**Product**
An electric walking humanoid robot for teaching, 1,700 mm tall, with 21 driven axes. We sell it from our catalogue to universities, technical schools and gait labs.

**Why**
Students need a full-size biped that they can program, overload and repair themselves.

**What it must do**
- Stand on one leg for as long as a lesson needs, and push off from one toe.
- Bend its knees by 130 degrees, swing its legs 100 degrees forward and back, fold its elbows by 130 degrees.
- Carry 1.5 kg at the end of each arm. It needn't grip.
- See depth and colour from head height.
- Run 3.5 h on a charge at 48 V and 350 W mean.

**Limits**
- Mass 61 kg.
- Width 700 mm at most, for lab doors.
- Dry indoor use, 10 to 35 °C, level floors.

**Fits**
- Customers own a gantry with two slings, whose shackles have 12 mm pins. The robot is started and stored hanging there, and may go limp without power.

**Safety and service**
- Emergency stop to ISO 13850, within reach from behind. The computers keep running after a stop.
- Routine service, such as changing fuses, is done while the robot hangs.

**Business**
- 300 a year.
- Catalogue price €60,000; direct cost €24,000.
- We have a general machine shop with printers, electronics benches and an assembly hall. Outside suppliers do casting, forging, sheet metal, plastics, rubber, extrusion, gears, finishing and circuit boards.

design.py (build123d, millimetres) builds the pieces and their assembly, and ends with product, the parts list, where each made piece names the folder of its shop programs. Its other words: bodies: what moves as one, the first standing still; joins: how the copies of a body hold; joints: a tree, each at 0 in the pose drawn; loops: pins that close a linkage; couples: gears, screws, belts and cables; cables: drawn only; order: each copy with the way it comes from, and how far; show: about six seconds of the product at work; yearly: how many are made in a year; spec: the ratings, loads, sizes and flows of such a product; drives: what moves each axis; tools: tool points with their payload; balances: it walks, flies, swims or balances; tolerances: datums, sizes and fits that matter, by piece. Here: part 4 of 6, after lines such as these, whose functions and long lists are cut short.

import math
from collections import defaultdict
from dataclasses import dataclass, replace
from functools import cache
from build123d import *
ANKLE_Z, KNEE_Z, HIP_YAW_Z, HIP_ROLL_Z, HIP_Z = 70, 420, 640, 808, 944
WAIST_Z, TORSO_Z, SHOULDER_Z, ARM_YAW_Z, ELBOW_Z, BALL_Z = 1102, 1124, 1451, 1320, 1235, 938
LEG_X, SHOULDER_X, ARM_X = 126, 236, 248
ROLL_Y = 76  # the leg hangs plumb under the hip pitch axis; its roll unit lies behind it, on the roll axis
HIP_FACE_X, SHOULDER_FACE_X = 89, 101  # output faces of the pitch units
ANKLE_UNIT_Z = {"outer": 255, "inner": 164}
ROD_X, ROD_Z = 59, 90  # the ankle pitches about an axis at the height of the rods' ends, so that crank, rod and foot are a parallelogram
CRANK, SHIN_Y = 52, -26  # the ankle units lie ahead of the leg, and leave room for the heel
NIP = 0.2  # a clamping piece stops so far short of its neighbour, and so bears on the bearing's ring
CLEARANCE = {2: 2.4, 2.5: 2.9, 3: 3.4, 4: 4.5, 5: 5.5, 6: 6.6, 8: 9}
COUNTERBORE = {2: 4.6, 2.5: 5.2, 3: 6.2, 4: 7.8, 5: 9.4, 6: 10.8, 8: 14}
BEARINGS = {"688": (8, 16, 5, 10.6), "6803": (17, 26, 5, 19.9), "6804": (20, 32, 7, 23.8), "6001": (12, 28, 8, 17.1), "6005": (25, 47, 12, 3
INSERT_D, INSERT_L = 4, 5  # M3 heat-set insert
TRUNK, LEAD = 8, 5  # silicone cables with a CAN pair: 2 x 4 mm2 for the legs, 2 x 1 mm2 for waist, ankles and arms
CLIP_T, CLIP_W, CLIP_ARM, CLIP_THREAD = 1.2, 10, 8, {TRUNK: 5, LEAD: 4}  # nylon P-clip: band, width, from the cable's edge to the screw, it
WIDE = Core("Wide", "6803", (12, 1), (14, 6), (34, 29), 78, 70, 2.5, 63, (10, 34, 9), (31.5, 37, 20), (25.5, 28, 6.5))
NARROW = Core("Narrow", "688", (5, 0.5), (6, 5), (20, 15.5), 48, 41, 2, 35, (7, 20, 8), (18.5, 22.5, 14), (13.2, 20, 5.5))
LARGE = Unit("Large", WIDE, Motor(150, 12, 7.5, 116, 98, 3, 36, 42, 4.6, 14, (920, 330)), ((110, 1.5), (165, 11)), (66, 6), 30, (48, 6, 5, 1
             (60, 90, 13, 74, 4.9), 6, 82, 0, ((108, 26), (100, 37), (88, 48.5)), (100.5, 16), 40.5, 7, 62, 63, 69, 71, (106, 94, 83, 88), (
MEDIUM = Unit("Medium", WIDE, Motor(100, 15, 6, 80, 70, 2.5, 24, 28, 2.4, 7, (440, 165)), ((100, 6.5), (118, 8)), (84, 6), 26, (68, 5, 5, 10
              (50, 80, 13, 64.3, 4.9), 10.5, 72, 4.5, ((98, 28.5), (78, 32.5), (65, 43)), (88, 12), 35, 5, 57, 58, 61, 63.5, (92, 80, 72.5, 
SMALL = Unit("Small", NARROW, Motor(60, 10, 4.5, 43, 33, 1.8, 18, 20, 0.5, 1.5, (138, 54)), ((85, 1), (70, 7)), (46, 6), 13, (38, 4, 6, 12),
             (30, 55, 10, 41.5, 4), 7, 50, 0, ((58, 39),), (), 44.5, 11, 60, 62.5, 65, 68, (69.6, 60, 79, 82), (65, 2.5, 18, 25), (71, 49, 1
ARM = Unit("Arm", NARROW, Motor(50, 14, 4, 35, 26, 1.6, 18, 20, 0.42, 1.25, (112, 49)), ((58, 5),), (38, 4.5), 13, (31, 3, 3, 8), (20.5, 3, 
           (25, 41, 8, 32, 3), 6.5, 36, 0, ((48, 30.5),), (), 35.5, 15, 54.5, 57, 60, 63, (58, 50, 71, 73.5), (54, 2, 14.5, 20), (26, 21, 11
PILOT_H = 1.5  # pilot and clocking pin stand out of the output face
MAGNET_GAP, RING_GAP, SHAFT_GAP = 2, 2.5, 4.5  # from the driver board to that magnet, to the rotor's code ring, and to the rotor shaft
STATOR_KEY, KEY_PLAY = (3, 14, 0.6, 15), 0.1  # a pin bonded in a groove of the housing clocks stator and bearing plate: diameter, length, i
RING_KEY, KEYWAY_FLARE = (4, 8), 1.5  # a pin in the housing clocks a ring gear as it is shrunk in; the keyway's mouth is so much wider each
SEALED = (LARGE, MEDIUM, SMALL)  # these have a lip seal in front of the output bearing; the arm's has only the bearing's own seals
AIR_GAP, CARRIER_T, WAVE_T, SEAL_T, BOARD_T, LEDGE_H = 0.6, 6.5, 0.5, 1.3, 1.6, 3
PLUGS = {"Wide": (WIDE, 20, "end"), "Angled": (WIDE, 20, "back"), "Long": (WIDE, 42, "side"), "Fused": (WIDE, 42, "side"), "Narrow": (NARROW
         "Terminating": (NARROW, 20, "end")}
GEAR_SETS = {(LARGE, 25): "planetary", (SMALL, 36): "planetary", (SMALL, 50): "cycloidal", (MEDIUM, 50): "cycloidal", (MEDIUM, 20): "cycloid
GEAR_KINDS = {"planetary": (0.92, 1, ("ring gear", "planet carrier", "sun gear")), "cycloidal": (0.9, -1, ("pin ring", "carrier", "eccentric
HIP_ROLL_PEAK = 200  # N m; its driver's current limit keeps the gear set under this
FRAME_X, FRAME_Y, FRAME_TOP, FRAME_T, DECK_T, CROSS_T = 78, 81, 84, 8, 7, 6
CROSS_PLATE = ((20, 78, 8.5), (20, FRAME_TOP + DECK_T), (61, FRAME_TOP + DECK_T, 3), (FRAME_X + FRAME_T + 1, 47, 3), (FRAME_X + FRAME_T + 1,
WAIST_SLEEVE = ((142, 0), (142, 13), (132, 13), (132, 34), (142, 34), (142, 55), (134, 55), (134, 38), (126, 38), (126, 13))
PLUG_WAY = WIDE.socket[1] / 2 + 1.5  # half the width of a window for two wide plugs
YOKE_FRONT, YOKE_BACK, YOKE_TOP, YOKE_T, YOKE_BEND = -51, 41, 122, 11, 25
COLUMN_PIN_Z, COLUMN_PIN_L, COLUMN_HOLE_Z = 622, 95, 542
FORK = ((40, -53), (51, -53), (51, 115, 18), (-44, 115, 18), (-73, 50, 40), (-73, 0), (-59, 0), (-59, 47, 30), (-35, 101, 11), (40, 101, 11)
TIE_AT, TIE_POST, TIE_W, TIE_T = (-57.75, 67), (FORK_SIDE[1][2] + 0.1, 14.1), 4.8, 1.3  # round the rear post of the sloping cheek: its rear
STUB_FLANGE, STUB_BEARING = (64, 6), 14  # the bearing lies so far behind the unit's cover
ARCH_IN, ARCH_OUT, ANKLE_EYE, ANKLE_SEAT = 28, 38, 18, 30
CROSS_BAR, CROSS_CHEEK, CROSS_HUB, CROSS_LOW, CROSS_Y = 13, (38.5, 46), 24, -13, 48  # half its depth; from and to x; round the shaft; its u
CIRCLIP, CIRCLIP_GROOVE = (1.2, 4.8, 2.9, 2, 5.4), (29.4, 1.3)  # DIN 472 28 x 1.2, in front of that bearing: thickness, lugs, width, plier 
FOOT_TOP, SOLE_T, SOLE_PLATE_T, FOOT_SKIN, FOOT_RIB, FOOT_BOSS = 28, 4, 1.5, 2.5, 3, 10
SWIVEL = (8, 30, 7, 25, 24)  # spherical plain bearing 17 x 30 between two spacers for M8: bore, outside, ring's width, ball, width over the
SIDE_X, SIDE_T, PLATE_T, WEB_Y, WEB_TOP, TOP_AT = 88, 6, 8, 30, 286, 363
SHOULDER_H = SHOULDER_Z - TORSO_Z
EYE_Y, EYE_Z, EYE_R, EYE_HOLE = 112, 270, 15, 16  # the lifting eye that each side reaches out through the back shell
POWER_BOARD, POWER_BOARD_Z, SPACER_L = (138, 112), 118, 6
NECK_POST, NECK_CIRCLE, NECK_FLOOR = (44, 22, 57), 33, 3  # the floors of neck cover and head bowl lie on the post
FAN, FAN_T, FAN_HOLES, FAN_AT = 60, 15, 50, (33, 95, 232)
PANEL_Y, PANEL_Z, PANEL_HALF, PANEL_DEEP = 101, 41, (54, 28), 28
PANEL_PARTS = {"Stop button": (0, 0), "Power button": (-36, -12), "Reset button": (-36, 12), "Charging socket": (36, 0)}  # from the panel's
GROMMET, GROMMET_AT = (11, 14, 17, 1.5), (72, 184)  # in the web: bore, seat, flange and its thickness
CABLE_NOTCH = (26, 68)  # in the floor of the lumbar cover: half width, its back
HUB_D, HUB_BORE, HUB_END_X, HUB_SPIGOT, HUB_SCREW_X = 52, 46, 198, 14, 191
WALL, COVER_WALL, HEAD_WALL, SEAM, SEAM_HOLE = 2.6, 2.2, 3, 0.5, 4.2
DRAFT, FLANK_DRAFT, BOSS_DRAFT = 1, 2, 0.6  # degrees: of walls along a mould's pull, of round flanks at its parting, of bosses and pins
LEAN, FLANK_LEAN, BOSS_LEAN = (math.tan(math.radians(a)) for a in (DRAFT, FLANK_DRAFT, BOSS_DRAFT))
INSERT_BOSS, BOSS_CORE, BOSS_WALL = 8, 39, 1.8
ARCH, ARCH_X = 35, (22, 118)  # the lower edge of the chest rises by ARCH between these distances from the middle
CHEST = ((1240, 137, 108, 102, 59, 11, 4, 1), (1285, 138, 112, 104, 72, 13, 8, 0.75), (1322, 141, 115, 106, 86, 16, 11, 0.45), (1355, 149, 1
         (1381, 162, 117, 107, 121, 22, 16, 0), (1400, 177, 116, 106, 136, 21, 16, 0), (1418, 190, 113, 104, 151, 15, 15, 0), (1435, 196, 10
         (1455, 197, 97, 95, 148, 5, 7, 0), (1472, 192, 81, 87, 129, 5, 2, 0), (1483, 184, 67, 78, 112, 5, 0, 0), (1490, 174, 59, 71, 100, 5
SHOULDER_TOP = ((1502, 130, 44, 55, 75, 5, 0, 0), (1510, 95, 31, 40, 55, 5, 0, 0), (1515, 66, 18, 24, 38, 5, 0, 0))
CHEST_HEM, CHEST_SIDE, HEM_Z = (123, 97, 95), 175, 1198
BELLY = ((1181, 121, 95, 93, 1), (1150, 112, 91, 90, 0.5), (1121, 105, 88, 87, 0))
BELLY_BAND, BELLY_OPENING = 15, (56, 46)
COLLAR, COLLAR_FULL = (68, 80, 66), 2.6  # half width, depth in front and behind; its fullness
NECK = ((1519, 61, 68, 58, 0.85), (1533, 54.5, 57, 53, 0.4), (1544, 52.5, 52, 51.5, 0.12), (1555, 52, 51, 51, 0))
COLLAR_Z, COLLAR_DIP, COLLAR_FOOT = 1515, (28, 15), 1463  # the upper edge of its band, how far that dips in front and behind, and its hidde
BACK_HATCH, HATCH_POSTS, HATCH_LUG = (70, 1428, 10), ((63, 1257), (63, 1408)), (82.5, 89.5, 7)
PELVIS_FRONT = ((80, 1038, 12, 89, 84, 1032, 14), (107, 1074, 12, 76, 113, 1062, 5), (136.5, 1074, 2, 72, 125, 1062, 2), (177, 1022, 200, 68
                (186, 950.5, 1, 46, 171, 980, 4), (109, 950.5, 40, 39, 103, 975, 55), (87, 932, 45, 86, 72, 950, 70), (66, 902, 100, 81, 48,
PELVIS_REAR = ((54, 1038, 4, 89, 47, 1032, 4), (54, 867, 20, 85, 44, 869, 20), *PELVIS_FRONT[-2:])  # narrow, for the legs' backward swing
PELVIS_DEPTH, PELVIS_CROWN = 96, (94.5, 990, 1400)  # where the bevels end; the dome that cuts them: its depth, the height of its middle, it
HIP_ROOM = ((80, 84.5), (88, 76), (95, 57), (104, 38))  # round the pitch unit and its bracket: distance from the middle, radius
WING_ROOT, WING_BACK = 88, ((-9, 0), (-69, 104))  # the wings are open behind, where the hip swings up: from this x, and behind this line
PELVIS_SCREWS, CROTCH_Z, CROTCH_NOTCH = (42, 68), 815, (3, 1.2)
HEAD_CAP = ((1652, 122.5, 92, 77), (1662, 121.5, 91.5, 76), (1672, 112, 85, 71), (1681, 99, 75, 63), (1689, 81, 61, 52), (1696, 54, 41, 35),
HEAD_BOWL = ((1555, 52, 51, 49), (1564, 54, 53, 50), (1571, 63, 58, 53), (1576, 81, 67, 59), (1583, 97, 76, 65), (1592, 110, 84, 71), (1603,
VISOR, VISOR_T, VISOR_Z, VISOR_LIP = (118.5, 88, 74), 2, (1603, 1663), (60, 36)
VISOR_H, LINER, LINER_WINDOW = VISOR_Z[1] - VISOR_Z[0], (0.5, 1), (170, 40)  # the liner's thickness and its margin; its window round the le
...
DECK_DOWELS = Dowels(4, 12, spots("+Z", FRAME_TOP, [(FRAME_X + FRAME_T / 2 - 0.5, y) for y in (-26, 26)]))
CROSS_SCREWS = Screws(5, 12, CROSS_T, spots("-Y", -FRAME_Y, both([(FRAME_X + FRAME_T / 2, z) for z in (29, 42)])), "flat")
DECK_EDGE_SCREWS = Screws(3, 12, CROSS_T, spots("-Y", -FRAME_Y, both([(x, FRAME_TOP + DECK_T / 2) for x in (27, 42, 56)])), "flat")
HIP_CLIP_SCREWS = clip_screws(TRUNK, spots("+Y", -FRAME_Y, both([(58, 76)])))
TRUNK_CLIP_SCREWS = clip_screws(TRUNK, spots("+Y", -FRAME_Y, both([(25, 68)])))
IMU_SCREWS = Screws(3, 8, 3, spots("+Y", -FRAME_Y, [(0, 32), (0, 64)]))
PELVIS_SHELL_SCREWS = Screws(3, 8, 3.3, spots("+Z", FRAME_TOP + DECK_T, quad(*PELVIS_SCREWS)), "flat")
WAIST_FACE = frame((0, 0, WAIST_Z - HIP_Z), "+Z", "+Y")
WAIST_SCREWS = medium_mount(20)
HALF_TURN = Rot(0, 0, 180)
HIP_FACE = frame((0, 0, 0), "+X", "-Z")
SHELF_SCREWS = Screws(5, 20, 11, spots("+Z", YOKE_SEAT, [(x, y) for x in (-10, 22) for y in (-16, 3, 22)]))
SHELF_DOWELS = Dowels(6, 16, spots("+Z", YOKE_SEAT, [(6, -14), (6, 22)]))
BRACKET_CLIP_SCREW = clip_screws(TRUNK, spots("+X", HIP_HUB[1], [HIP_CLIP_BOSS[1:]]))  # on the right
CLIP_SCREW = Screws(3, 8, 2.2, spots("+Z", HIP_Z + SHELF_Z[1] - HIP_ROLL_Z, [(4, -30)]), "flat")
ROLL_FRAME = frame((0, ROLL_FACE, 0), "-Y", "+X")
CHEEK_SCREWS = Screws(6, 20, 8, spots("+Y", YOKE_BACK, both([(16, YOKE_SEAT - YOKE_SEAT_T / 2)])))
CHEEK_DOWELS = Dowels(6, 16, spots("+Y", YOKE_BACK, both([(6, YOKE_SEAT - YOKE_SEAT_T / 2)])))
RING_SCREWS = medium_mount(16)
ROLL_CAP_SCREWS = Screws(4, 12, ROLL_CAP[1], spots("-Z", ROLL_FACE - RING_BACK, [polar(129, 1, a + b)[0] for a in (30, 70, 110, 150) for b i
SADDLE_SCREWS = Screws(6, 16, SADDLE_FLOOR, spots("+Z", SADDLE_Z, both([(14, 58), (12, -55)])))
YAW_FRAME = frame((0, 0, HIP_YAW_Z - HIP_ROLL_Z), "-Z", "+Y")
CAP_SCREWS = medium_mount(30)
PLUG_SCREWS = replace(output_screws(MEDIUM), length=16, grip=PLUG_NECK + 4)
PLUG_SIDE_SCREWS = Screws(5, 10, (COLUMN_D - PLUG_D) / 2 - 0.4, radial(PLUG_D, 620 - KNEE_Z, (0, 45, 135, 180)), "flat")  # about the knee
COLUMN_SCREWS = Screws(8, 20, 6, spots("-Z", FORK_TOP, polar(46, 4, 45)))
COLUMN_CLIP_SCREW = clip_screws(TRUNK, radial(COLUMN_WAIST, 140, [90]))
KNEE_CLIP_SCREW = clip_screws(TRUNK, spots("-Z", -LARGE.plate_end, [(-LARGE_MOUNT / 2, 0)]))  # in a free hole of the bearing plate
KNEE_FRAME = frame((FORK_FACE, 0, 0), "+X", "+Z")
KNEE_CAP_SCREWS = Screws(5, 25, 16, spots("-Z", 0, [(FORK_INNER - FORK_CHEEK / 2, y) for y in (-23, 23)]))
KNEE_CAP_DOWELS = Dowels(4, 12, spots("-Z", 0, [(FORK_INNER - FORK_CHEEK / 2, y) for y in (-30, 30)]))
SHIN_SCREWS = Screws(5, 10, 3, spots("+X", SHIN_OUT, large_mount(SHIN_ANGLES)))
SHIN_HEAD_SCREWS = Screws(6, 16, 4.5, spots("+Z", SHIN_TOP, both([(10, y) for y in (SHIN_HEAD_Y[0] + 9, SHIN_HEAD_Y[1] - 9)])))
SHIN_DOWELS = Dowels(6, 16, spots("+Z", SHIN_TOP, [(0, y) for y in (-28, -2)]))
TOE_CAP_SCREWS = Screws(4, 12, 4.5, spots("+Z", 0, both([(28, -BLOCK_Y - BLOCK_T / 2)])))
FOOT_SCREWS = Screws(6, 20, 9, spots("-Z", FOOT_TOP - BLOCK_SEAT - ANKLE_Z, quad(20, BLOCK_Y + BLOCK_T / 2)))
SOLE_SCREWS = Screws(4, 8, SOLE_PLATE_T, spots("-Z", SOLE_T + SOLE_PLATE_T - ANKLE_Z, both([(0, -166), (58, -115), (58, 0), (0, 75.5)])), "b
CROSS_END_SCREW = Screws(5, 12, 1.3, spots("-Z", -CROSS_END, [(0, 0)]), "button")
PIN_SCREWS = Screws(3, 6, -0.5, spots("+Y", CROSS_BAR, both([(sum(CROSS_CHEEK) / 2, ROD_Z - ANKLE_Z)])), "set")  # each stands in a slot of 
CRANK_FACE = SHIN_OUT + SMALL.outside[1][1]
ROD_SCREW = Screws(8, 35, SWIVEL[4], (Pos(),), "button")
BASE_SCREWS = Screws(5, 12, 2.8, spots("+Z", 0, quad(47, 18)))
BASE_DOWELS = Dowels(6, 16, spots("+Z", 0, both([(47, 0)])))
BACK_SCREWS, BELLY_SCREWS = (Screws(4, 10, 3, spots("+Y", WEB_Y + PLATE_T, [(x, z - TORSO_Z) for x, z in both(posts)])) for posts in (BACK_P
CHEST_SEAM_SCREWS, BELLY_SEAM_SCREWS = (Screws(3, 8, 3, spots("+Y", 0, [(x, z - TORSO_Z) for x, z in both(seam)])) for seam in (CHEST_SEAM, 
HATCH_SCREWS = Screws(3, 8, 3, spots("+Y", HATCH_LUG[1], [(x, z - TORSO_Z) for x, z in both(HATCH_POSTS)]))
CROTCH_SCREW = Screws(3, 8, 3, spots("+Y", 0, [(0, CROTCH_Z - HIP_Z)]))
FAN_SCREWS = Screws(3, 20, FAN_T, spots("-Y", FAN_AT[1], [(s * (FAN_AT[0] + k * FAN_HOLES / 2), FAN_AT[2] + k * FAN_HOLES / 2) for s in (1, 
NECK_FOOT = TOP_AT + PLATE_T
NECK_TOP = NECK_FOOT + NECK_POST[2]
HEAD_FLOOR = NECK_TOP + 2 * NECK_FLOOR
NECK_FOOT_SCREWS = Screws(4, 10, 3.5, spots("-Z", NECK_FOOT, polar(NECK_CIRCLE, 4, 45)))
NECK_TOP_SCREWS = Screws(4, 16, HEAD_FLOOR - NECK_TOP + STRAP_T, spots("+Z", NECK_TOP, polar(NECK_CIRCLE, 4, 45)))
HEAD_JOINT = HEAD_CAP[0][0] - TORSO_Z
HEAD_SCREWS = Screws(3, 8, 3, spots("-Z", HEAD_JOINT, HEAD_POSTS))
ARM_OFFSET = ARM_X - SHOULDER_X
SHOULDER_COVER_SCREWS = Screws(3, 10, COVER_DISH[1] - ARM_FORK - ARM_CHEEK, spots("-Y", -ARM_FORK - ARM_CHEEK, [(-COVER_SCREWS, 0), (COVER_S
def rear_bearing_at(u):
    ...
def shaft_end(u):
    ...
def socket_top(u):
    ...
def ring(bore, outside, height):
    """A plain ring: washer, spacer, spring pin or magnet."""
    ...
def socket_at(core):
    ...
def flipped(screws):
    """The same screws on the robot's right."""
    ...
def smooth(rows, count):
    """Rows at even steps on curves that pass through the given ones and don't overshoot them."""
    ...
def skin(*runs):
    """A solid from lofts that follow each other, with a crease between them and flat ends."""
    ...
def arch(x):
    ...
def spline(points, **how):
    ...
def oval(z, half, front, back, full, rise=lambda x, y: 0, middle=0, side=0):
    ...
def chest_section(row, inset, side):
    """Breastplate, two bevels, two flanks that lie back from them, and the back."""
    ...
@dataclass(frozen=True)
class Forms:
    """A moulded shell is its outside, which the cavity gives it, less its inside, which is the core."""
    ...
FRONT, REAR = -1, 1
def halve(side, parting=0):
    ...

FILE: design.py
def insert_bosses(screws, length=70, core=BOSS_CORE):
    """Leaves a boss for each heat-set insert standing in a shell's inside, from the joint's face to the wall; its hole is cored on behind the insert."""
    bore, boss, seat = INSERT_D / 2, INSERT_BOSS / 2, INSERT_L + 1
    section = outline([(bore, 0), (boss, 0), (boss + BOSS_LEAN * length, -length), (0, -length), (0, -core), (bore - BOSS_LEAN * (core - seat), -core), (bore, -seat)])
    add([p * Solid.revolve(Plane.XZ * section, 360, Axis.Z) for p in screws.places], mode=CUT)


def insert_holes(screws):
    drill(screws.places, [(INSERT_D, 0), (INSERT_D, -INSERT_L - 2)])


def wells(screws, inside=False, toward=None, length=110):
    """Sinks a well for each screw's head into a shell's outside, or leaves its wall and floor in the inside. With toward, the well is open to that side of the shell."""
    d, floor = COUNTERBORE[screws.d] + 2 * BOSS_WALL * inside, 0 if inside else screws.grip
    if toward:
        for x, y, z in (p.position for p in screws.places):
            pad("Y", y + floor, y + length, belt(((x, z, d / 2), (x + math.copysign(toward[0], x), z + toward[1], d / 2))), taper=-BOSS_DRAFT, mode=CUT)
    else:
        drill(screws.places, [(d, floor), (d + 2 * BOSS_LEAN * length, length)])
    if inside:
        hole = max(CLEARANCE[screws.d], SEAM_HOLE)
        drill(screws.places, [(hole, -1), (hole, screws.grip + 1)], ADD)


OUTWARD, DOWNWARD = (30, 0), (0, -30)


def hem(side, rise, mode):
    """All that lies below the arched edge between chest and belly, which rises toward the parting by its draft."""
    line = [(x, HEM_Z - TORSO_Z + rise + arch(x) + LEAN * CHEST_HEM[1]) for x in range(-144, 145, 12)]
    corners = [line[-1], (FAR, line[-1][1]), (FAR, -FAR), (-FAR, -FAR), (-FAR, line[0][1]), line[0]]
    below = Face(Wire([spline(line), *[Edge.make_line(a, b) for a, b in zip(corners, corners[1:])]]))
    extrude(Plane.XZ.offset(side) * below, amount=FAR / 2, dir=Vector(0, side, -LEAN).normalized(), mode=mode)


@cache
def chest_body(inset, side):
    main = [chest_section(r, inset, side) for r in smooth(CHEST, 17)]
    top = [main[-1], *[chest_section(r, inset, side) for r in smooth((CHEST[-1], *SHOULDER_TOP), 6)[1:]]]
    edge, below = (chest_section((z, *CHEST_HEM, *CHEST[0][4:6], 0, share), inset, side) for z, share in ((HEM_Z - 2, 1), (HEM_Z - 10 - inset, 0)))
    with BuildPart() as body:
        add(skin([below, edge], [edge, main[0]], main, top))
        pad("Z", 0, 2 * FAR, outline(both([(CHEST_SIDE - inset - LEAN * side * y, y) for y in (-FAR, FAR)])), mode=KEEP)
    return body.part


def chest_openings(side):
    """Opens a chest shell's inside toward belly, neck and shoulders."""
    hem(side, 0, ADD)
    extrude(Face(oval(COLLAR_FOOT - TORSO_Z, *[r + SEAM for r in COLLAR], COLLAR_FULL, side=side)), amount=FAR, dir=(0, 0, 1))
    pad("X", -FAR, FAR, disc(HUB_D + 3, 0, SHOULDER_H))


def chest_forms():
    with BuildPart() as outside:
        add(chest_body(0, FRONT))
        halve(FRONT)
    with BuildPart() as inside:
        add(chest_body(WALL, FRONT))
        insert_bosses(CHEST_SEAM_SCREWS)
        chest_openings(FRONT)
    return Forms(outside.part, inside.part)


def hatch_outline(gap):
    """It is open toward the hem."""
    half, top, corner = BACK_HATCH
    return patch(gap - half, half - gap, 0, top - gap - TORSO_Z, corner - gap)


def back_forms():
    (under, seat, lug), start = HATCH_LUG, 60
    lugs = lambda more: [patch(s * (x - lug - more), s * (BACK_HATCH[0] + COVER_WALL + more), z - TORSO_Z - lug - more, z - TORSO_Z + lug + more, 2) for x, z in HATCH_POSTS for s in (1, -1)]
    with BuildPart() as opening:
        pad("Y", start, 2 * start, hatch_outline(LEAN * (seat - start)), taper=-DRAFT)
        pad("Y", start, seat, *lugs(1), mode=CUT)
    with BuildPart() as outside:
        add(chest_body(0, REAR))
        halve(REAR)
        add(opening.part, mode=CUT)
        wells(CHEST_SEAM_SCREWS, toward=OUTWARD)
        wells(BACK_SCREWS)
    with BuildPart() as inside:
        add(chest_body(WALL, REAR))
        pad("Y", seat - WALL, 2 * start, *lugs(0), taper=-DRAFT, mode=CUT)
        drill(HATCH_SCREWS.places, [(INSERT_BOSS, under - seat), (INSERT_BOSS + 0.3, -1)])
        drill(HATCH_SCREWS.places, [(INSERT_D, under - seat - 1), (INSERT_D, 1)], ADD)
        wells(CHEST_SEAM_SCREWS, inside=True, toward=OUTWARD)
        wells(BACK_SCREWS, inside=True)
        chest_openings(REAR)
        pad("Y", 85, 108, *[patch(s * (SIDE_X - 1.3), s * (SIDE_X + SIDE_T + 1.3), EYE_Z - EYE_R - 1.3, EYE_Z + EYE_R + 1.3, 1.5) for s in (1, -1)], taper=DRAFT)
    return Forms(outside.part, inside.part)


def hatch_forms():  # it carries the fans, and comes off while the robot hangs; behind it lie arm and brake fuses, contactors, plugs and motion computer
    vents = [patch(s * FAN_AT[0] + x - 1.6, s * FAN_AT[0] + x + 1.6, FAN_AT[2] - h, FAN_AT[2] + h, 1) for s in (1, -1) for x, h in ((-18, 16), (-12, 22), (-6, 25), (0, 26), (6, 25), (12, 22), (18, 16))]
    with BuildPart() as outside:
        add(chest_body(0, REAR))
        pad("Y", HATCH_PARTING, 120, hatch_outline(SEAM / 2), taper=DRAFT, mode=KEEP)
        wells(HATCH_SCREWS)
    with BuildPart() as inside:
        add(chest_body(WALL, REAR))
        wells(HATCH_SCREWS, inside=True)
        insert_bosses(FAN_SCREWS)
        hem(REAR, 0, ADD)
        pad("Y", FAN_AT[1], FAN_AT[1] + 14, *vents, taper=DRAFT)
    return Forms(outside.part, inside.part)


HATCH_PARTING = 70


def belly_body(inset, side):
    ring = lambda z, half, front, back, share, full: oval(z - TORSO_Z, half - inset, front - inset, back - inset, full, lambda x, y: share * arch(x), side=side)
    (*_, (z1, *above), (z0, *floor)) = rows = smooth(BELLY, 5)
    under = (z0 - 4, *[a + (a - b) * 4 / (z1 - z0) for a, b in zip(floor[:3], above)], 0)
    bowl = [ring(*row, 2.75 + 0.15 * k * (side == FRONT)) for k, row in enumerate([*rows[:-1], under])]
    top, band = ring(HEM_Z + 3 * ARCH, *CHEST_HEM, 0, 2.7), ring(HEM_Z - BELLY_BAND + inset, *CHEST_HEM, 1, 2.7)
    with BuildPart() as body:
        add(skin([top, band], [band, bowl[0]], bowl))
        pad("X", -FAR, FAR, outline([(-FAR, -FAR), (FAR, -FAR), *[(y, z0 - TORSO_Z + inset + LEAN * (side * y - floor[1])) for y in (FAR, -FAR)]]), mode=CUT)
    return body.part


def belly_outside(side):
    add(belly_body(0, side))
    halve(side)
    hem(side, -SEAM, KEEP)


def floor_opening(half, depth, side):
    """Opens the belly's floor from the parting."""
    pad("Z", -60, 10, outline(both(((half + LEAN * (depth + 5), -side * 5), (half, side * depth, 12)))))


def belly_forms():
    with BuildPart() as outside:
        belly_outside(FRONT)
    with BuildPart() as inside:
        add(belly_body(WALL, FRONT))
        insert_bosses(BELLY_SEAM_SCREWS)
        floor_opening(*BELLY_OPENING, FRONT)  # the waist bracket passes
    return Forms(outside.part, inside.part)


def lumbar_forms():  # it carries the three buttons and the charging socket; behind it lie the fuses of legs, waist and battery
    half, high = PANEL_HALF
    panel = lambda inset: patch(inset - half, half - inset, PANEL_Z - high + inset, PANEL_Z + high - inset, 12 - inset)
    with BuildPart() as outside:
        belly_outside(REAR)
        pad("Y", PANEL_Y, 75, panel(0), taper=-FLANK_DRAFT)
        wells(BELLY_SEAM_SCREWS, toward=OUTWARD)
        wells(BELLY_SCREWS)
    with BuildPart() as inside:
        add(belly_body(WALL, REAR))
        pad("Y", PANEL_Y - 3, 72, panel(WALL), taper=-FLANK_DRAFT)
        pad("Y", 90, PANEL_Y + 1, *[disc(16.2, x, PANEL_Z + z) for x, z in PANEL_PARTS.values()])
        wells(BELLY_SEAM_SCREWS, inside=True, toward=OUTWARD)
        wells(BELLY_SCREWS, inside=True)
        floor_opening(*BELLY_OPENING, REAR)
        floor_opening(*CABLE_NOTCH, REAR)  # the cables to the pelvis leave
        pad("Y", 78, 92, *[patch(x - 6, x + 6, 3, 7.5, 2) for x in range(-40, 41, 16)], taper=DRAFT)  # the cooling air enters
    return Forms(outside.part, inside.part)


def neck_body(inset):
    def ring(z, half, front, back, dip, full=2):
        rise = lambda x, y: -dip * COLLAR_DIP[y > 0] * (y / (back if y > 0 else front)) ** 2
        return oval(z - TORSO_Z, half - inset, front - inset, back - inset, full, rise)

    flare = [ring(z - inset * (1 if k == 5 else 0.6), *rest) for k, (z, *rest) in enumerate(smooth(NECK, 6))]
    foot, collar = ring(COLLAR_FOOT - inset, *COLLAR, 0, COLLAR_FULL), ring(COLLAR_Z - 0.6 * inset, *[r - LEAN * (COLLAR_Z - COLLAR_FOOT) for r in COLLAR], 1, COLLAR_FULL)
    return skin([foot, collar], [collar, flare[0]], flare)


def floor_pins():
    """For the neck post's screws and the camera's cable."""
    pad("Z", NECK_TOP - 1, HEAD_FLOOR + 1, disc(NECK_POST[1]), *[disc(CLEARANCE[NECK_TOP_SCREWS.d], p.position.X, p.position.Y) for p in NECK_TOP_SCREWS.places])


def neck_forms():
    with BuildPart() as inside:
        add(neck_body(NECK_FLOOR))
        pad("X", -FAR, FAR, outline([(-42, NECK_FOOT - 50), (FAR, NECK_FOOT - 50), (FAR, NECK_FOOT + 1), (-40, NECK_FOOT + 1)]))  # clear of the frame
        floor_pins()
    return Forms(neck_body(0), inside.part)


def head_body(rows, inset, dome):
    """A dome on a conical band. dome is 1 for the cap, whose inside lies lower, and -1 for the bowl."""
    edge, *rest = rows[::dome]
    ring = lambda z, w, d, r, t: Pos(0, 0, z - TORSO_Z - dome * inset * (0.4 + 0.6 * min(4 * (1 - w / edge[1]), 1))) * patch(t - w, w - t, t - d, d - t, r - t).outer_wire()
    rings = [ring(*r, inset * r[1] / edge[1]) for r in (edge, *smooth(rest, 22))]
    return skin(rings[:2], rings[1:])


def visor_outline(more):
    w, d, r = VISOR
    return patch(-w - more, w + more, -d - more, d + more, r + more)


def visor_seat(dome):
    """Opens the rim of cap or bowl in front and behind; at the sides it stays as a lip round the visor."""
    seat = VISOR_Z[dome > 0] - TORSO_Z
    pad("X", -FAR, FAR, *[outline([(s * VISOR_LIP[0], seat), (s * FAR, seat), (s * FAR, seat - 14 * dome), (s * VISOR_LIP[1], seat - 14 * dome)]) for s in (1, -1)])
    pad("Z", seat, seat - 14 * dome, visor_outline(0.2), taper=-DRAFT)


def cap_forms():
    with BuildPart() as inside:
        add(head_body(HEAD_CAP, HEAD_WALL, 1))
        visor_seat(1)
        insert_bosses(HEAD_SCREWS)
    return Forms(head_body(HEAD_CAP, 0, 1), inside.part)


def bowl_forms():
    rim = HEAD_BOWL[-1][0] - TORSO_Z
    with BuildPart() as outside:
        add(head_body(HEAD_BOWL, 0, -1))
        pad("Z", rim, HEAD_JOINT, visor_outline(-1))  # its posts stand up to the cap
        wells(HEAD_SCREWS)
    with BuildPart() as inside:
        add(head_body(HEAD_BOWL, HEAD_WALL, -1))
        visor_seat(-1)
        pad("Z", rim, HEAD_JOINT + 2, patch(-FAR, FAR, -FAR, FAR))
        wells(HEAD_SCREWS, inside=True)
        floor_pins()
    return Forms(outside.part, inside.part)


def visor_band(inset, t, low, high, seam):
    """A strip rolled to the visor's outline; its ends meet behind (seam 1) or in front (-1)."""
    pad("Z", low, high, *(visor_outline(-inset) - visor_outline(-inset - t)).faces())
    pad("Y", 0, seam * FAR, patch(-VISOR_SEAM / 2, VISOR_SEAM / 2, -FAR, FAR), mode=CUT)


def make_visor():  # one band of smoked acrylic, which the camera looks through; it is bent hot over a form, and cemented onto the head bowl's rim
    with BuildPart() as visor:
        visor_band(0, VISOR_T, 0, VISOR_H, 1)  # its seam lies behind
        pad("Y", -FAR, 0, disc(MICROPHONE, 0, LENS_Z - VISOR_Z[0]), mode=CUT)
    return visor.part


def make_visor_liner():  # a black film inside the visor, which keeps stray light off the lenses
    (t, margin), (width, height) = LINER, LINER_WINDOW
    with BuildPart() as liner:
        visor_band(VISOR_T, t, margin, VISOR_H - margin, -1)
        pad("Y", -FAR, 0, belt([(s * (width - height) / 2, LENS_Z - VISOR_Z[0], height / 2) for s in (1, -1)]), mode=CUT)
    return liner.part


def inward(half, t):
    """The right half of a clockwise outline, moved inward by t."""
    ring, out = both(half), []
    for k, (x, z, r) in enumerate(half):
        a, b = ((Vector(q[:2]) - Vector(p[:2])).normalized() for p, q in ((ring[k - 1], ring[k]), (ring[k], ring[k + 1])))
        shift = Vector(a.Y + b.Y, -a.X - b.X) * (t / (1 + a.dot(b)))
        out.append((x + shift.X, z + shift.Y, max(r + math.copysign(t, a.cross(b).Z), 0.5)))
    return out


def contour(half, depths):
    """The edges of a symmetric ring whose corners (x, z, radius) each lie at their own depth in front of the hip axis."""
    ring = both([(x, -depth, z - HIP_Z, r) for (x, z, r), depth in zip(half, depths)])
    corners = []
    for k, c in enumerate(ring):
        p, flat = Vector(c[:3]), lambda v: Vector(v.X, 0, v.Z)
        a, b = (Vector(n[:3]) - p for n in (ring[k - 1], ring[(k + 1) % len(ring)]))
        reach = c[3] / math.tan(math.radians(flat(a).get_angle(flat(b))) / 2)
        corners.append([p + a * (reach / flat(a).length), p, p + b * (reach / flat(b).length)])
    return [e for here, after in zip(corners, corners[1:] + corners[:1]) for e in (Edge.make_bezier(*here), Edge.make_bezier(here[2], after[0]))]


def pelvis_body(rows, inset):
    """A skirt from the parting to the edge, a bevel from there on, and a domed face."""
    edge, face, (depth, middle, radius) = [r[:3] for r in rows], [r[4:] for r in rows], PELVIS_CROWN
    rings = [contour(inward(edge, inset - LEAN * PELVIS_DEPTH), [-1 - inset] * len(rows)), contour(inward(edge, inset), [r[3] - 0.6 * inset for r in rows]),
             contour(inward(face, inset), [PELVIS_DEPTH - 0.6 * inset] * len(rows))]
    bands = [Face.make_surface_from_curves(a, b) for near, far in zip(rings, rings[1:]) for a, b in zip(near, far)]
    with BuildPart() as body:
        add(Solid(Shell([Face(Wire(rings[0])), Face(Wire(rings[-1])), *bands])).fix())
        with Locations((0, radius - depth, middle - HIP_Z)):
            Sphere(radius - inset, mode=KEEP)
    return body.part


def pelvis_openings():
    """Opens a pelvis shell's inside toward the waist and the hips."""
    pad("Z", 60, FAR, disc(WAIST_SLEEVE[0][0] + 2))
    revolve(outline(both((*HIP_ROOM, (FAR, HIP_ROOM[-1][1]), (FAR, 0)))).rotate(Axis.X, 180), Axis.X)


def pelvis_forms():
    (low, high), (width, depth), bottom = WING_BACK, CROTCH_NOTCH, PELVIS_FRONT[-1][1] - LEAN * PELVIS_DEPTH - HIP_Z
    with BuildPart() as outside:
        add(pelvis_body(PELVIS_FRONT, 0))
        halve(FRONT)
        pad("Y", -FAR, 1, outline(both(((width / 2, bottom + depth), (width, bottom - depth)))), mode=CUT)
    with BuildPart() as wings:
        pad("X", -FAR, FAR, outline([low, high, (high[0], FAR), (1, FAR), (1, low[1])]))
        pad("Z", -FAR, FAR, outline(both([(WING_ROOT + LEAN * (high[0] - y), y) for y in (-FAR, FAR)])), mode=CUT)
    with BuildPart() as inside:
        add(pelvis_body(PELVIS_FRONT, WALL))
        insert_bosses(CROTCH_SCREW, 90, 31)
        pelvis_openings()
        add(wings.part)
    return Forms(outside.part, inside.part)


def rear_pelvis_forms():
    lip, back = PELVIS_SCREWS[0] + 6, FRAME_Y + CROSS_T + 0.6
    with BuildPart() as outside:
        add(pelvis_body(PELVIS_REAR, 0).mirror(Plane.XZ))
        halve(REAR)
        wells(CROTCH_SCREW, toward=DOWNWARD)
    with BuildPart() as inside:
        add(pelvis_body(PELVIS_REAR, WALL).mirror(Plane.XZ))
        wells(CROTCH_SCREW, inside=True, toward=DOWNWARD)
        pelvis_openings()
        pad("Z", -8, FAR, *[outline([(s * (lip - LEAN * back), -1), (s * FAR, -1), (s * FAR, back), (s * lip, back)]) for s in (1, -1)])  # the frame passes
        pad("Y", 0, PELVIS_DEPTH + 5, patch(-PLUG_WAY - 5, PLUG_WAY + 5, CROSS_PLATE[0][1] - 2, FAR, 8), taper=DRAFT)  # the cables from the torso enter
    return Forms(outside.part, inside.part)


def pelvis_screws(side):
    return PELVIS_SHELL_SCREWS.only(lambda p: side * p.Y > 0)


def make_pelvis_shell(forms, side):
    with BuildPart() as shell:
        add(forms.shell())
        pelvis_screws(side).clear(0.2)
    return shell.part


def shoulder_body(inset, flanks):
    (x0, z0), (x1, z1), foot, reach = *COVER_NOTCHES, SHOULDER_COVER[0][0] - 40 * bool(inset), 60
    rings = [oval(z - 2 * (k == 0), half - inset, depth + COVER_FACE * bool(flanks) - inset, depth - inset, full, middle=x, side=FRONT)
             for k, (z, x, half, depth, full) in enumerate(smooth(SHOULDER_COVER, 9))]
    front = lambda t: belt(((-FAR, foot + t, 0), (FAR, foot + t, 0), (FAR, z1 - t, 0), (x1 + 2, z1 + 16, -16 - t), (0, 0, COVER_TOP - t), (x0 - 2, z0 + 14, -14 - t), (-FAR, z0 - t, 0)))
    with BuildPart() as body:
        add(skin([Pos(0, 0, -10) * rings[0], rings[0]], rings))
        loft([Plane.XZ.offset(y) * front(inset + LEAN * (y - reach / 2)) for y in (-1, reach)], ruled=True, mode=KEEP)
        for radius, at, turned in flanks:
            with Locations(Pos(at) * Rot(0, 0, turned) * Pos(0, -radius, 0)):
                Sphere(radius + inset, mode=CUT)
        drill([frame((0, inset - COVER_DISH[1], 0), "-Y", "+X")], [(COVER_DISH[0] + inset, 0), (COVER_DISH[0] + inset + 20, 10)])
    return body.part


def shoulder_half(slot, flanks=(), window=None):
    (_, z0), (_, z1), screws = *COVER_NOTCHES, SHOULDER_COVER_SCREWS
    with BuildPart() as outside:
        add(shoulder_body(0, flanks))
        halve(FRONT, SEAM / 2)
        screws.clear()
    with BuildPart() as inside:
        add(shoulder_body(COVER_WALL, flanks))
        drill(screws.places, [(9, 0), (9.2, screws.grip)])
        pad("Y", -slot, 1, outline([(-FAR, z0 - 4), (0, z0 - 4), (0, z1 - 4), (FAR, z1 - 4), (FAR, FAR), (-FAR, FAR)]), taper=-DRAFT)
        if window:
            pad("Y", -40, -56, window, taper=DRAFT)
    return Forms(outside.part, inside.part)


@cache
def shoulder_forms(s):
    return shoulder_half(COVER_SLOT[0], COVER_FLANKS) if s > 0 else shoulder_forms(1).mirrored(Plane.YZ)


@cache
def rear_shoulder_forms(s):
    z = ARM_YAW_Z + socket_top(ARM) - NARROW.socket[2] / 2 - SHOULDER_Z
    window = patch(ARM_OFFSET - 12, ARM_OFFSET + 12, z - 8, z + 8, 5)  # for the yaw unit's cables
    return shoulder_half(COVER_SLOT[1], window=window).mirrored(Plane.XZ) if s > 0 else rear_shoulder_forms(1).mirrored(Plane.YZ)


# ================================================================ where each copy stands, and in which order it is put in
places, bodies = defaultdict(list), defaultdict(list, pelvis=[])
joins, joints, couples, drives, loops, cables, tools = [], [], [], [], [], [], []
fasteners, order, ports, clips = {}, [[]], {}, {}
SIDES = {"left": 1, "right": -1}
STANDARD = {"cap": ("Cap screw", "ISO4762"), "flat": ("Countersunk screw", "ISO10642"), "button": ("Button screw", "ISO7380"), "set": ("Set screw", "ISO4026")}


def numbers(v):
    return [round(c, 4) + 0 for c in direction(v)]


def axis_of(place, sign=1):
    return numbers(place.z_axis.direction * sign)


def latest(piece):
    return f"{piece}-{len(places[piece])}"


def copy(piece, body, place):
    places[piece].append(place)
    bodies[body].append(latest(piece))
    return latest(piece)


def put(names, way=None, travel=120, **more):
    order[-1].append({"put": [names] if isinstance(names, str) else list(names), **({"from": numbers(way), "travel": travel} if way else {}), **more})
    return names


def fit(piece, body, place, way=None, travel=120, **held):
    """Places a copy and puts it in; held names what it is pressed or glued to."""
    name = put(copy(piece, body, place), way, travel)
    joins.extend([name, other, how] for how, other in held.items())
    return name


def aside():
    order.append([])


def bring(name, way=None, travel=150, **more):
    """Closes the group that was built aside, and puts it in."""
    steps = order.pop()
    order[-1].append({"group": name, "steps": steps})
    put("@" + name, way, travel, **more)


def fasten(screws, body, at=Location(), room=20):
    kind, standard = STANDARD[screws.head]
    size, steps = f"M{screws.d:g}x{screws.length:g}", defaultdict(list)
    piece = f"{kind} {size}, thread lock"  # every step shakes them
    fasteners[piece] = {"bought": f"{standard} {size}", "finish": "blackened steel"}
    for p in screws.places:
        steps[tuple(axis_of(at * p))].append(copy(piece, body, at * p * Pos(0, 0, screws.grip)))
    for way, names in steps.items():
        put(names, way, screws.length + room)


def pin(dowels, body, at, holder, sign=1):
    """Presses dowels into the piece that holds them: from outside through it, or with sign -1 from the joint's face."""
    piece = f"Dowel {dowels.d}x{dowels.length}"
    names = [copy(piece, body, at * p * Pos(0, 0, -dowels.length / 2)) for p in dowels.places]
    put(names, axis_of(at * dowels.places[0], sign), dowels.length + 20)
    joins.extend([name, holder, "press"] for name in names)


def bearing(size, place, inner, outer, way, travel=120):
    """A ball bearing with its two rings on two bodies."""
    return put([copy(f"Bearing {size} inner ring", inner, place), copy(f"Bearing {size} outer ring", outer, place)], way, travel)


def hinge(name, on, moves, at, axis, span=None):
    joints.append({"name": name, "type": "hinge", "on": on, "moves": moves, "at": numbers(at), "axis": numbers(axis), **({"range": list(span)} if span else {})})


def cable(d, *points):
    """Points are (body, place); those at a plug also have the direction in which the cable leaves it, and those at a clip the line that it runs along."""
    at = [Vector(p[1]) for p in points]
    legs = [b - a for a, b in zip(at, at[1:])]
    ways = [legs[0], *[a / a.length ** 2 + b / b.length ** 2 for a, b in zip(legs, legs[1:])], legs[-1]]
    ways = [direction(p[2]) * math.copysign(1, direction(p[2]).dot(w)) if p[2:] else w.normalized() for p, w in zip(points, ways)]
    cables.append({"d": d, "finish": "black rubber", "through": [[p[0], [round(c, 1) for c in v], [round(c, 2) + 0 for c in w]] for p, v, w in zip(points, at, ways)]})


@dataclass
class Port:
    """A twin bus socket."""
    name: str
    body: str
    place: Location
    step: list  # of the order, at which its plugs go in

    def connect(self, travel=40, path=None):
        """Its plugs go in now, when the unit stands in its place."""
        order[-1].append({"put": self.step, **({"path": path} if path else {"from": numbers(self.place.x_axis.direction), "travel": travel})})

    def plug(self, kind, toward):
        """Puts a plug into the one of its two ways that lies further toward a direction, and gives the cable's end."""
        core, boot, leaves = PLUGS[kind]
        depth, width, height = core.socket
        k = math.copysign(1, self.place.y_axis.direction.dot(direction(toward)))
        place, end = self.place * Pos(2, k * width / 4, height / 2), depth - 2 + boot
        self.step.append(copy(f"{kind} bus plug", self.body, place))
        joins.append([self.step[-1], self.name, "press"])  # the plug latches in its socket
        at, way = {"end": ((end, 0, 0), place.x_axis.direction), "side": ((end - 5, k * (width / 4 - 0.3), 0), place.y_axis.direction * k),
                   "back": ((end - 5, 0, height / 2 - 0.1), place.z_axis.direction)}[leaves]
        return self.body, (place * Pos(at)).position, way


def gear_parts(u, ratio):
    return [f"{u.name} {ratio} to 1 {part}" for part in GEAR_KINDS[GEAR_SETS[u, ratio]][2]]


def joint_unit(joint, u, ratio, face, socket, case, output, speed, turns, limit=math.inf):
    """Builds one unit aside, as a group that is still open. face is the output's frame, socket the way that the socket looks,
    and turns the direction about which the output turns against the case when the joint's value grows."""
    at, core, spin, n = frame(face.position, axis_of(face), socket), u.core, joint + " rotor", u.name
    front, rear, down = axis_of(face), axis_of(face, -1), lambda depth: Pos(0, 0, -depth)
    width, board, (share, sense, _) = BEARINGS[core.bearing][2], at * down(u.board_at) * Rot(180, 0, 0), GEAR_KINDS[GEAR_SETS[u, ratio]]
    aside()
    shell = fit(f"{n} housing", case, at)
    roller = at * down(gear_at(u))
    put([copy(f"{n} crossed roller bearing outer ring", case, roller), copy(f"{n} crossed roller bearing inner ring", output, roller)], rear, 80)
    if not u.ring_screws:
        fit("Dowel {}x{}".format(*RING_KEY), case, at * ring_key(u) * down(RING_KEY[1]), axis_of(at * ring_key(u)), 20, press=shell)
    fixed, planets, sun = put([copy(*how) for how in zip(gear_parts(u, ratio), (case, output, spin), (at, face, at))], rear, 80)
    if u.ring_screws:
        fasten(ring_screws(u), case, at)
    else:
        joins.append([fixed, shell, "press"])  # it slides over the key, and is pressed home on the roller bearing's outer ring, while the housing is hot
        fasten(dog_screws(u), case, at)
    aside()
    shaft = fit(f"{n} rotor shaft", spin, at)
    fit(f"{core.name} tube bush", spin, at * down(shaft_end(u)), rear, 20, press=shaft)
    hub = fit(f"{n} rotor hub", spin, at, front, 60, press=shaft)
    magnets = fit(f"{n} motor rotor", spin, at * down(u.stack_at + u.motor.stack), front, 60, glue=hub)
    second, _ = bearing(core.bearing, at * down(rear_bearing_at(u) + width), spin, case, rear, 20)
    bring(spin, rear, 70)
    joins.append([sun, shaft, "glue"])  # it goes in with its gear set here; the fitter bonds it onto the shaft's flat first
    first, _ = bearing(core.bearing, at * down(hub_end(u) + NIP + width), spin, output, front, 40)
    joins.extend([name, shaft, "press"] for name in (first, second))
    fit("Dowel {}x{}".format(*STATOR_KEY), case, at * Pos(*stator_key(u), -u.case_end + NIP), rear, 30, glue=shell)
    wound = fit(f"{n} motor stator", case, at * down(u.stack_at + u.motor.stack), rear, 60, glue=shell)
    fit(f"{core.name} wave washer", case, at * down(rear_bearing_at(u) + width + WAVE_T), rear, 20)
    plate = fit(f"{n} bearing plate", case, at, rear, 30)
    if u.ring_screws:
        fasten(plate_screws(u), case, at)
    if u in SEALED:
        fit(f"{n} output seal", case, at, front, 20, press=shell)
    flange = fit(f"{n} output flange", output, face, front, 40)
    fasten(carrier_screws(u), output, face)
    fit(f"{core.name} rotor encoder ring", spin, at * down(u.board_at - RING_GAP), rear, 20, glue=shaft)
    pipe = fit(f"{n} encoder tube", output, face, rear, 90, glue=flange)
    fit(f"{core.name} output magnet", output, at * down(u.board_at - MAGNET_GAP), rear, 20, glue=pipe)
    if core is WIDE:
        fit("Thermal pad", case, board * down(LEDGE_H), rear, 20, glue=plate)
    aside()
    driver = fit(f"{core.name} driver board", case, board)
    mouth = board * Pos(socket_at(core), 0, BOARD_T)
    ports[joint] = Port(fit(f"{core.name} bus socket", case, mouth, rear, 20, solder=driver), case, mouth, [])
    fit(f"{core.name} motor socket", case, board * Pos(0, 0, BOARD_T), rear, 20, solder=driver)
    bring(joint + " driver", rear, 30)
    fasten(board_screws(u), case, at)
    fit(f"{n} unit cover", case, at, rear, 30)
    fasten(cover_screws(u), case, at)
    hinge(spin, case, spin, face.position, turns)
    couples.append({"follows": spin, "drive": joint, "ratio": sense * ratio, "between": [sun, planets], "unit": True})
    drives.append({"joint": joint, "by": [wound, magnets], "rated": round(u.motor.torque * ratio * share, 1), "peak": min(round(u.motor.peak * ratio * share), limit), "speed": speed, "brake": False})
    return ports[joint]


def shell(piece, body, at, *patterns):
    """Heat-set inserts go into a shell before it is put on."""
    aside()
    name = fit(piece, body, at)
    for screws in patterns:
        for insert in put([copy("Insert M3x5", body, at * p) for p in screws.places], axis_of(at * screws.places[0]), 15):
            joins.append([insert, name, "press"])  # it is melted in


def clip(name, d, body, place, toward):
    """Screws a P-clip on, with its loop toward one side of the screw."""
    at = frame(place.position, axis_of(place), -direction(toward))
    fit(f"Cable clip {d}", body, at, axis_of(place), 20)
    fasten(clip_screws(d, (place,)), body)
    clips[name] = [(body, (at * Pos(-d / 2 - CLIP_ARM, y, d / 2 + CLIP_T)).position, at.y_axis.direction) for y in (-CLIP_W / 2, CLIP_W / 2)]


def handed(piece, s):
    return piece if s > 0 else "Right " + piece.lower()


# ---------------------------------------------------------------- pelvis
PELVIS = Pos(0, 0, HIP_Z)
hinge("waist", "pelvis", "torso", (0, 0, WAIST_Z), "+Z", (-160, 180))
deck = fit("Pelvis deck", "pelvis", PELVIS)
fit("Waist sleeve", "pelvis", PELVIS * Pos(0, 0, FRAME_TOP + DECK_T), "+Z")

joint_unit("waist", MEDIUM, 20, PELVIS * WAIST_FACE, "+Y", "pelvis", "torso", 460, "+Z")
bring("waist unit", "+Z")
fasten(WAIST_SCREWS, "pelvis", PELVIS * WAIST_FACE)
ports["waist"].connect(70)
for side, s in SIDES.items():
    about, outward = PELVIS * Rot(0, 0, 90 - 90 * s), (s, 0, 0)
    hinge(f"{side} hip pitch", "pelvis", f"{side} hip", (0, 0, HIP_Z), "-X", (-120, 120))
    port = joint_unit(f"{side} hip pitch", LARGE, 25, about * Pos(HIP_FACE_X, 0, 0) * HIP_FACE, "+Y", "pelvis", f"{side} hip", 690, "-X")
    fit("Pelvis side", "pelvis", about, outward, 30)
    fasten(HIP_UNIT_SCREWS, "pelvis", about)
    bring(f"{side} hip pitch unit", outward)
    pin(DECK_DOWELS, "pelvis", about, deck)
    fasten(DECK_SCREWS, "pelvis", about)
    port.connect(60)
aside()
fit("Pelvis cross plate", "pelvis", PELVIS)
fit("Inertial unit", "pelvis", PELVIS, "+Y", 30)
fasten(IMU_SCREWS, "pelvis", PELVIS)
for side, place in zip(SIDES, HIP_CLIP_SCREWS.at(PELVIS).places):
    clip(f"{side} pelvis", TRUNK, "pelvis", place, "-Z")
bring("front cross plate", "-Y", 40)
aside()
fit("Pelvis cross plate", "pelvis", PELVIS * HALF_TURN)
for place in TRUNK_CLIP_SCREWS.at(PELVIS * HALF_TURN).places:
    clip(f"{'left' if place.position.X > 0 else 'right'} trunk", TRUNK, "pelvis", place, (-place.position.X, 0, 0))
bring("rear cross plate", "+Y", 40)
for screws in (CROSS_SCREWS, DECK_EDGE_SCREWS):
    fasten(screws.at(Pos(), HALF_TURN), "pelvis", PELVIS)


# ---------------------------------------------------------------- legs
ANKLE_PITCH = (-70, 40)  # toe down and toe up; the rods stay 29 degrees and more off their dead points


def foot_and_cross(side, ankle):
    """Builds them aside, as a group that is still open."""
    cross, foot, width = f"{side} ankle cross", f"{side} foot", BEARINGS["6001"][2]
    shaft = ankle * frame((0, 0, 0), "-Y", "+X")
    aside()
    cradle = fit("Ankle cross", cross, ankle)
    fit("Ankle shaft", cross, shaft, "-Y", 90, press=cradle)
    aside()
    block = fit("Heel block", foot, ankle * HALF_TURN)
    seat = ankle * frame((0, CROSS_Y, 0), "+Y", "+X")
    _, race = bearing("6001", seat, cross, foot, "-Y", 30)
    joins.append([race, block, "press"])
    fit("Heel circlip", foot, seat * Pos(0, 0, -CIRCLIP[0]), "-Y", 20, snap=block)
    bring(f"{side} heel block", "+Y", 40)
    bearing("6001", shaft * Pos(0, 0, CROSS_Y), cross, foot, "-Y", 30)
    for end in (shaft, shaft * Rot(180, 0, 0)):
        fit("Ankle end washer", cross, end * Pos(0, 0, -CROSS_Y - width - 1), axis_of(end, -1), 20)
        fasten(CROSS_END_SCREW, cross, end)
    fit("Toe block", foot, ankle, "-Z", 30)
    fit("Toe bearing cap", foot, ankle, "+Z", 30)
    fasten(TOE_CAP_SCREWS, foot, ankle)
    fit("Foot", foot, ankle, "-Z", 40)
    fasten(FOOT_SCREWS, foot, ankle)
    aside()
    plate = fit("Sole plate", foot, ankle * Pos(0, 0, SOLE_T - ANKLE_Z))
    fit("Sole", foot, ankle * Pos(0, 0, -ANKLE_Z), "-Z", 20, glue=plate)
    bring(f"{side} sole", "-Z", 20)
    fasten(SOLE_SCREWS, foot, ankle)
    return cradle


def shin_and_foot(side, s, fork):
    shin, thigh, cross, foot = (f"{side} {part}" for part in ("shin", "thigh", "ankle cross", "foot"))
    knee, ankle, pitch = (Pos(s * LEG_X, 0, z) for z in (KNEE_Z, ANKLE_Z, ROD_Z))
    outer = knee * Rot(0, 0, 90 - 90 * s)
    hinge(f"{side} knee", thigh, shin, knee.position, "+X", (0, 145))
    hinge(f"{side} ankle pitch", shin, cross, pitch.position, "-X", ANKLE_PITCH)
    hinge(f"{side} ankle roll", cross, foot, ankle.position, (0, -s, 0), (-30, 30))
    joint_unit(f"{side} knee", LARGE, 25, outer * KNEE_FRAME, "-Y", shin, thigh, 690, "-X")
    case = frame((outer * KNEE_FRAME).position, (s, 0, 0), "-Y")
    stub = fit("Knee stub", shin, case, (-s, 0, 0), 20)
    fasten(STUB_SCREWS, shin, case)
    fit("Knee socket guard", shin, case, (-s, 0, 0), 40)
    fasten(GUARD_SCREWS, shin, case)
    clip(f"{side} knee", TRUNK, shin, case * KNEE_CLIP_SCREW.places[0], "+Y")
    ring, _ = bearing("6804", case * Pos(0, 0, -LARGE.cover[3] - STUB_BEARING - BEARINGS["6804"][2]), shin, thigh, (-s, 0, 0), 20)
    joins.append([ring, stub, "press"])
    aside()
    shin_frame = fit("Shin frame", shin, knee)
    pin(SHIN_DOWELS, shin, knee, fit("Knee bracket", shin, knee, "+Z", 20))
    fasten(SHIN_HEAD_SCREWS, shin, knee)
    for hand in (1, -1):
        _, race = bearing("6001", pitch * frame((hand * ANKLE_SEAT, 0, 0), (hand, 0, 0), "+Z"), cross, shin, (hand, 0, 0), 30)
        joins.append([race, shin_frame, "press"])
    bring(f"{side} shin frame", "-Z", 70)
    fasten(SHIN_SCREWS.at(Pos(), HALF_TURN), shin, knee)
    cradle = foot_and_cross(side, ankle)
    bring(foot, "-Z", 50)
    for hand in (1, -1):
        fit("Ankle pin", cross, pitch * frame((hand * CROSS_CHEEK[1], 0, 0), (-hand, 0, 0), "+Y"), (hand, 0, 0), 30, press=cradle)
    fasten(PIN_SCREWS, cross, ankle)
    for which, hand, tilt, piece in (("outer", s, -0.5, "Long rod"), ("inner", -s, 0.5, "Short rod")):
        crank, link, way, z = f"{side} {which} ankle crank", f"{side} {which} rod", (hand, 0, 0), ANKLE_UNIT_Z[which]
        face = frame((s * LEG_X + hand * CRANK_FACE, SHIN_Y, z), way, "+Y")
        hinge(crank, shin, crank, face.position, "-X", ANKLE_PITCH)  # the controller also limits the two cranks' difference to the foot's roll
        port = joint_unit(crank, SMALL, 50, face, (0, -math.sqrt(0.75), tilt), shin, crank, 410, "-X")
        bring(crank + " unit", way)
        fasten(SMALL_SCREWS, shin, frame(face.position, way, "+Z"))
        port.connect()
        fit("Ankle crank", crank, face, way, 20)
        fasten(output_screws(SMALL), crank, face)
        along = (0, SHIN_Y, z - ROD_Z)
        top, low = (frame((s * LEG_X + hand * ROD_X, y + CRANK, h), way, along) for y, h in ((SHIN_Y, z), (0, ROD_Z)))
        aside()
        bar = fit(piece, link, low)
        for end, body in ((top, crank), (low, foot)):
            race, _ = put([copy("Rod swivel ring", link, end), copy("Rod swivel ball", body, end)], way, 30)
            joins.append([race, bar, "press"])
        bring(link, way, 30)
        for end, body in ((top, crank), (low, foot)):
            fasten(ROD_SCREW, body, end * Pos(0, 0, -SWIVEL[4] / 2))
        # a swivel turns freely about its screw, and leans 44 degrees across it
        joints.append({"name": link, "type": "ball", "on": crank, "moves": link, "at": numbers(top.position), "axis": numbers(Vector(along).normalized()), "range": {"tilt": [-80, 80], "lean": [-80, 80], "turn": [-5, 5]}})
        loops.append({"between": [link, foot], "type": "ball", "at": numbers(low.position), "axis": [1, 0, 0]})
    bring(shin, path=[[-s * (PILOT_H + 0.5), 0, 0], [0, 0, -200]])
    pin(OUTPUT_DOWELS, thigh, outer * KNEE_FRAME, fork)
    fasten(output_screws(LARGE), thigh, outer * KNEE_FRAME)
    aside()
    pin(KNEE_CAP_DOWELS, thigh, outer, fit("Knee bearing cap", thigh, outer), -1)
    bring(f"{side} knee bearing cap", "-Z", 30)
    fasten(KNEE_CAP_SCREWS, thigh, outer)
    ports[f"{side} knee"].connect(60)


def leg(side, s):
    hip, mount, thigh = (f"{side} {part}" for part in ("hip", "hip mount", "thigh"))
    plumb, knee, outward = Pos(s * LEG_X, 0, HIP_ROLL_Z), Pos(s * LEG_X, 0, KNEE_Z), (s, 0, 0)
    roll = plumb * Pos(0, ROLL_Y, 0)
    hinge(f"{side} hip roll", hip, mount, plumb.position, (0, -s, 0), (-45, 45))
    hinge(f"{side} hip yaw", mount, thigh, plumb.position, (0, 0, s), (-60, 60))
    bracket, face = fit(handed("Hip bracket", s), hip, PELVIS * Pos(s * HIP_FACE_X, 0, 0), outward, 30), PELVIS * frame((s * HIP_FACE_X, 0, 0), outward, "-Z")
    pin(OUTPUT_DOWELS, hip, face, bracket)
    fasten(output_screws(LARGE), hip, face, 70)
    joint_unit(f"{side} hip yaw", MEDIUM, 16, plumb * YAW_FRAME, "+Y", mount, thigh, 570, (0, 0, s))
    fit("Hip yaw cap", mount, plumb, "+Z", 50)
    fasten(CAP_SCREWS, mount, plumb * YAW_FRAME)
    ports[f"{side} hip yaw"].connect(60)
    fit("Hip roll ring", mount, plumb, "+Z", 20)
    fasten(SADDLE_SCREWS, mount, plumb, 30)
    face = roll * frame(ROLL_FRAME.position, "-Y", outward)
    joint_unit(f"{side} hip roll", MEDIUM, 50, face, outward, mount, hip, 280, (0, s, 0), HIP_ROLL_PEAK)
    cap = fit("Hip roll cap", mount, face, "+Y", 30)
    fasten(RING_SCREWS, mount, face)
    bring(f"{side} hip roll unit", "+Y", 90)
    fasten(ROLL_CAP_SCREWS, mount, face)
    ports[f"{side} hip roll"].connect()
    ring, _ = bearing("6005", roll * frame((0, YOKE_BACK, 0), "+Y", "+X"), mount, hip, "+Y", 30)
    joins.append([ring, cap, "press"])
    fit(handed("Hip yoke", s), hip, roll, "-Y")
    fasten(output_screws(MEDIUM), hip, face)
    pin(CHEEK_DOWELS, hip, roll, fit("Hip rear cheek", hip, roll, "+Y", 30))
    fasten(CHEEK_SCREWS, hip, roll)
    fit("Thigh plug", thigh, plumb * YAW_FRAME, "-Z", 20)
    fasten(PLUG_SCREWS, thigh, plumb * YAW_FRAME, 30)
    column = fit("Thigh column", thigh, knee, "-Z", 40)
    fasten(PLUG_SIDE_SCREWS, thigh, knee)
    fit("Spring pin 8x95", thigh, frame((s * LEG_X, -COLUMN_PIN_L / 2, COLUMN_PIN_Z), "+Y", "+X"), "+Y", 110, press=column)
    clip(f"{side} thigh", TRUNK, thigh, knee * COLUMN_CLIP_SCREW.places[0], (-s, 0, 0))
    fork = fit("Knee fork", thigh, knee * Rot(0, 0, 90 - 90 * s), "-Z", 20)
    fasten(COLUMN_SCREWS, thigh, knee)
    shin_and_foot(side, s, fork)
    (x1, z1, _), (x0, z0, _) = FORK[3:5]
    tie = knee * frame((s * TIE_AT[0], 0, TIE_AT[1]), (s * (x1 - x0), 0, z1 - z0), "+Y")
    fit("Cable tie", thigh, tie, "+Y", 40, tie=fork)  # the strap is threaded round the post and closed by its ratchet
    clips[f"{side} tie"] = [(thigh, (tie * Pos(TIE_POST[0] + TRUNK / 2 + 0.2, 0, 0)).position, tie.z_axis.direction)]
    bring(f"{side} leg", "-Z", 60)
    dowels, screws = (replace(pattern, places=tuple(Pos(s * p.position.X, p.position.Y, p.position.Z) for p in pattern.places)) for pattern in (SHELF_DOWELS, SHELF_SCREWS))
    pin(dowels, hip, roll, bracket)
    fasten(screws, hip, roll)
    if s > 0:
        saddle = roll * CLIP_SCREW.places[0]
        fit("Cable saddle", hip, saddle, "+Z", 30)
        fasten(CLIP_SCREW, hip, roll)
        clips["left hip"] = [(hip, (saddle * Pos(0, y, CLIP_SCREW.grip + TRUNK / 2)).position, "+Y") for y in (5, 12)]
    else:
        clip("right hip", TRUNK, hip, PELVIS * Pos(-HIP_FACE_X, 0, 0) * flipped(BRACKET_CLIP_SCREW).places[0], "-Z")


for side, s in SIDES.items():
    leg(side, s)
shell("Pelvis shell", "pelvis", PELVIS, CROTCH_SCREW)
bring("pelvis shell", "-Y")
fit("Rear pelvis shell", "pelvis", PELVIS, "+Y")
fasten(PELVIS_SHELL_SCREWS, "pelvis", PELVIS, 60)
fasten(CROTCH_SCREW, "pelvis", PELVIS, 110)

# ---------------------------------------------------------------- torso
TORSO = Pos(0, 0, TORSO_Z)
WEB_BACK = WEB_Y + PLATE_T
POWER = TORSO * frame((0, WEB_BACK + SPACER_L, POWER_BOARD_Z), "+Y", "-X")
fit("Waist bracket", "torso", Pos(0, 0, WAIST_Z), "+Z", 30)
fasten(output_screws(MEDIUM), "torso", PELVIS * WAIST_FACE)
pin(BASE_DOWELS, "torso", TORSO, fit("Torso base", "torso", TORSO, "+Z", 30))
fasten(BASE_SCREWS, "torso", TORSO)
fit("Torso side", "torso", TORSO, "+X", 30)
web = fit("Torso web", "torso", TORSO, "+Y", 40)
fit("Grommet", "torso", TORSO * spots("+Y", WEB_BACK, [GROMMET_AT])[0], "+Y", 20, press=web)
aside()
fit("Torso top", "torso", TORSO)
fit("Neck post", "torso", TORSO, "+Z", 20)
fasten(NECK_FOOT_SCREWS, "torso", TORSO)
bring("neck", "+Z", 40)
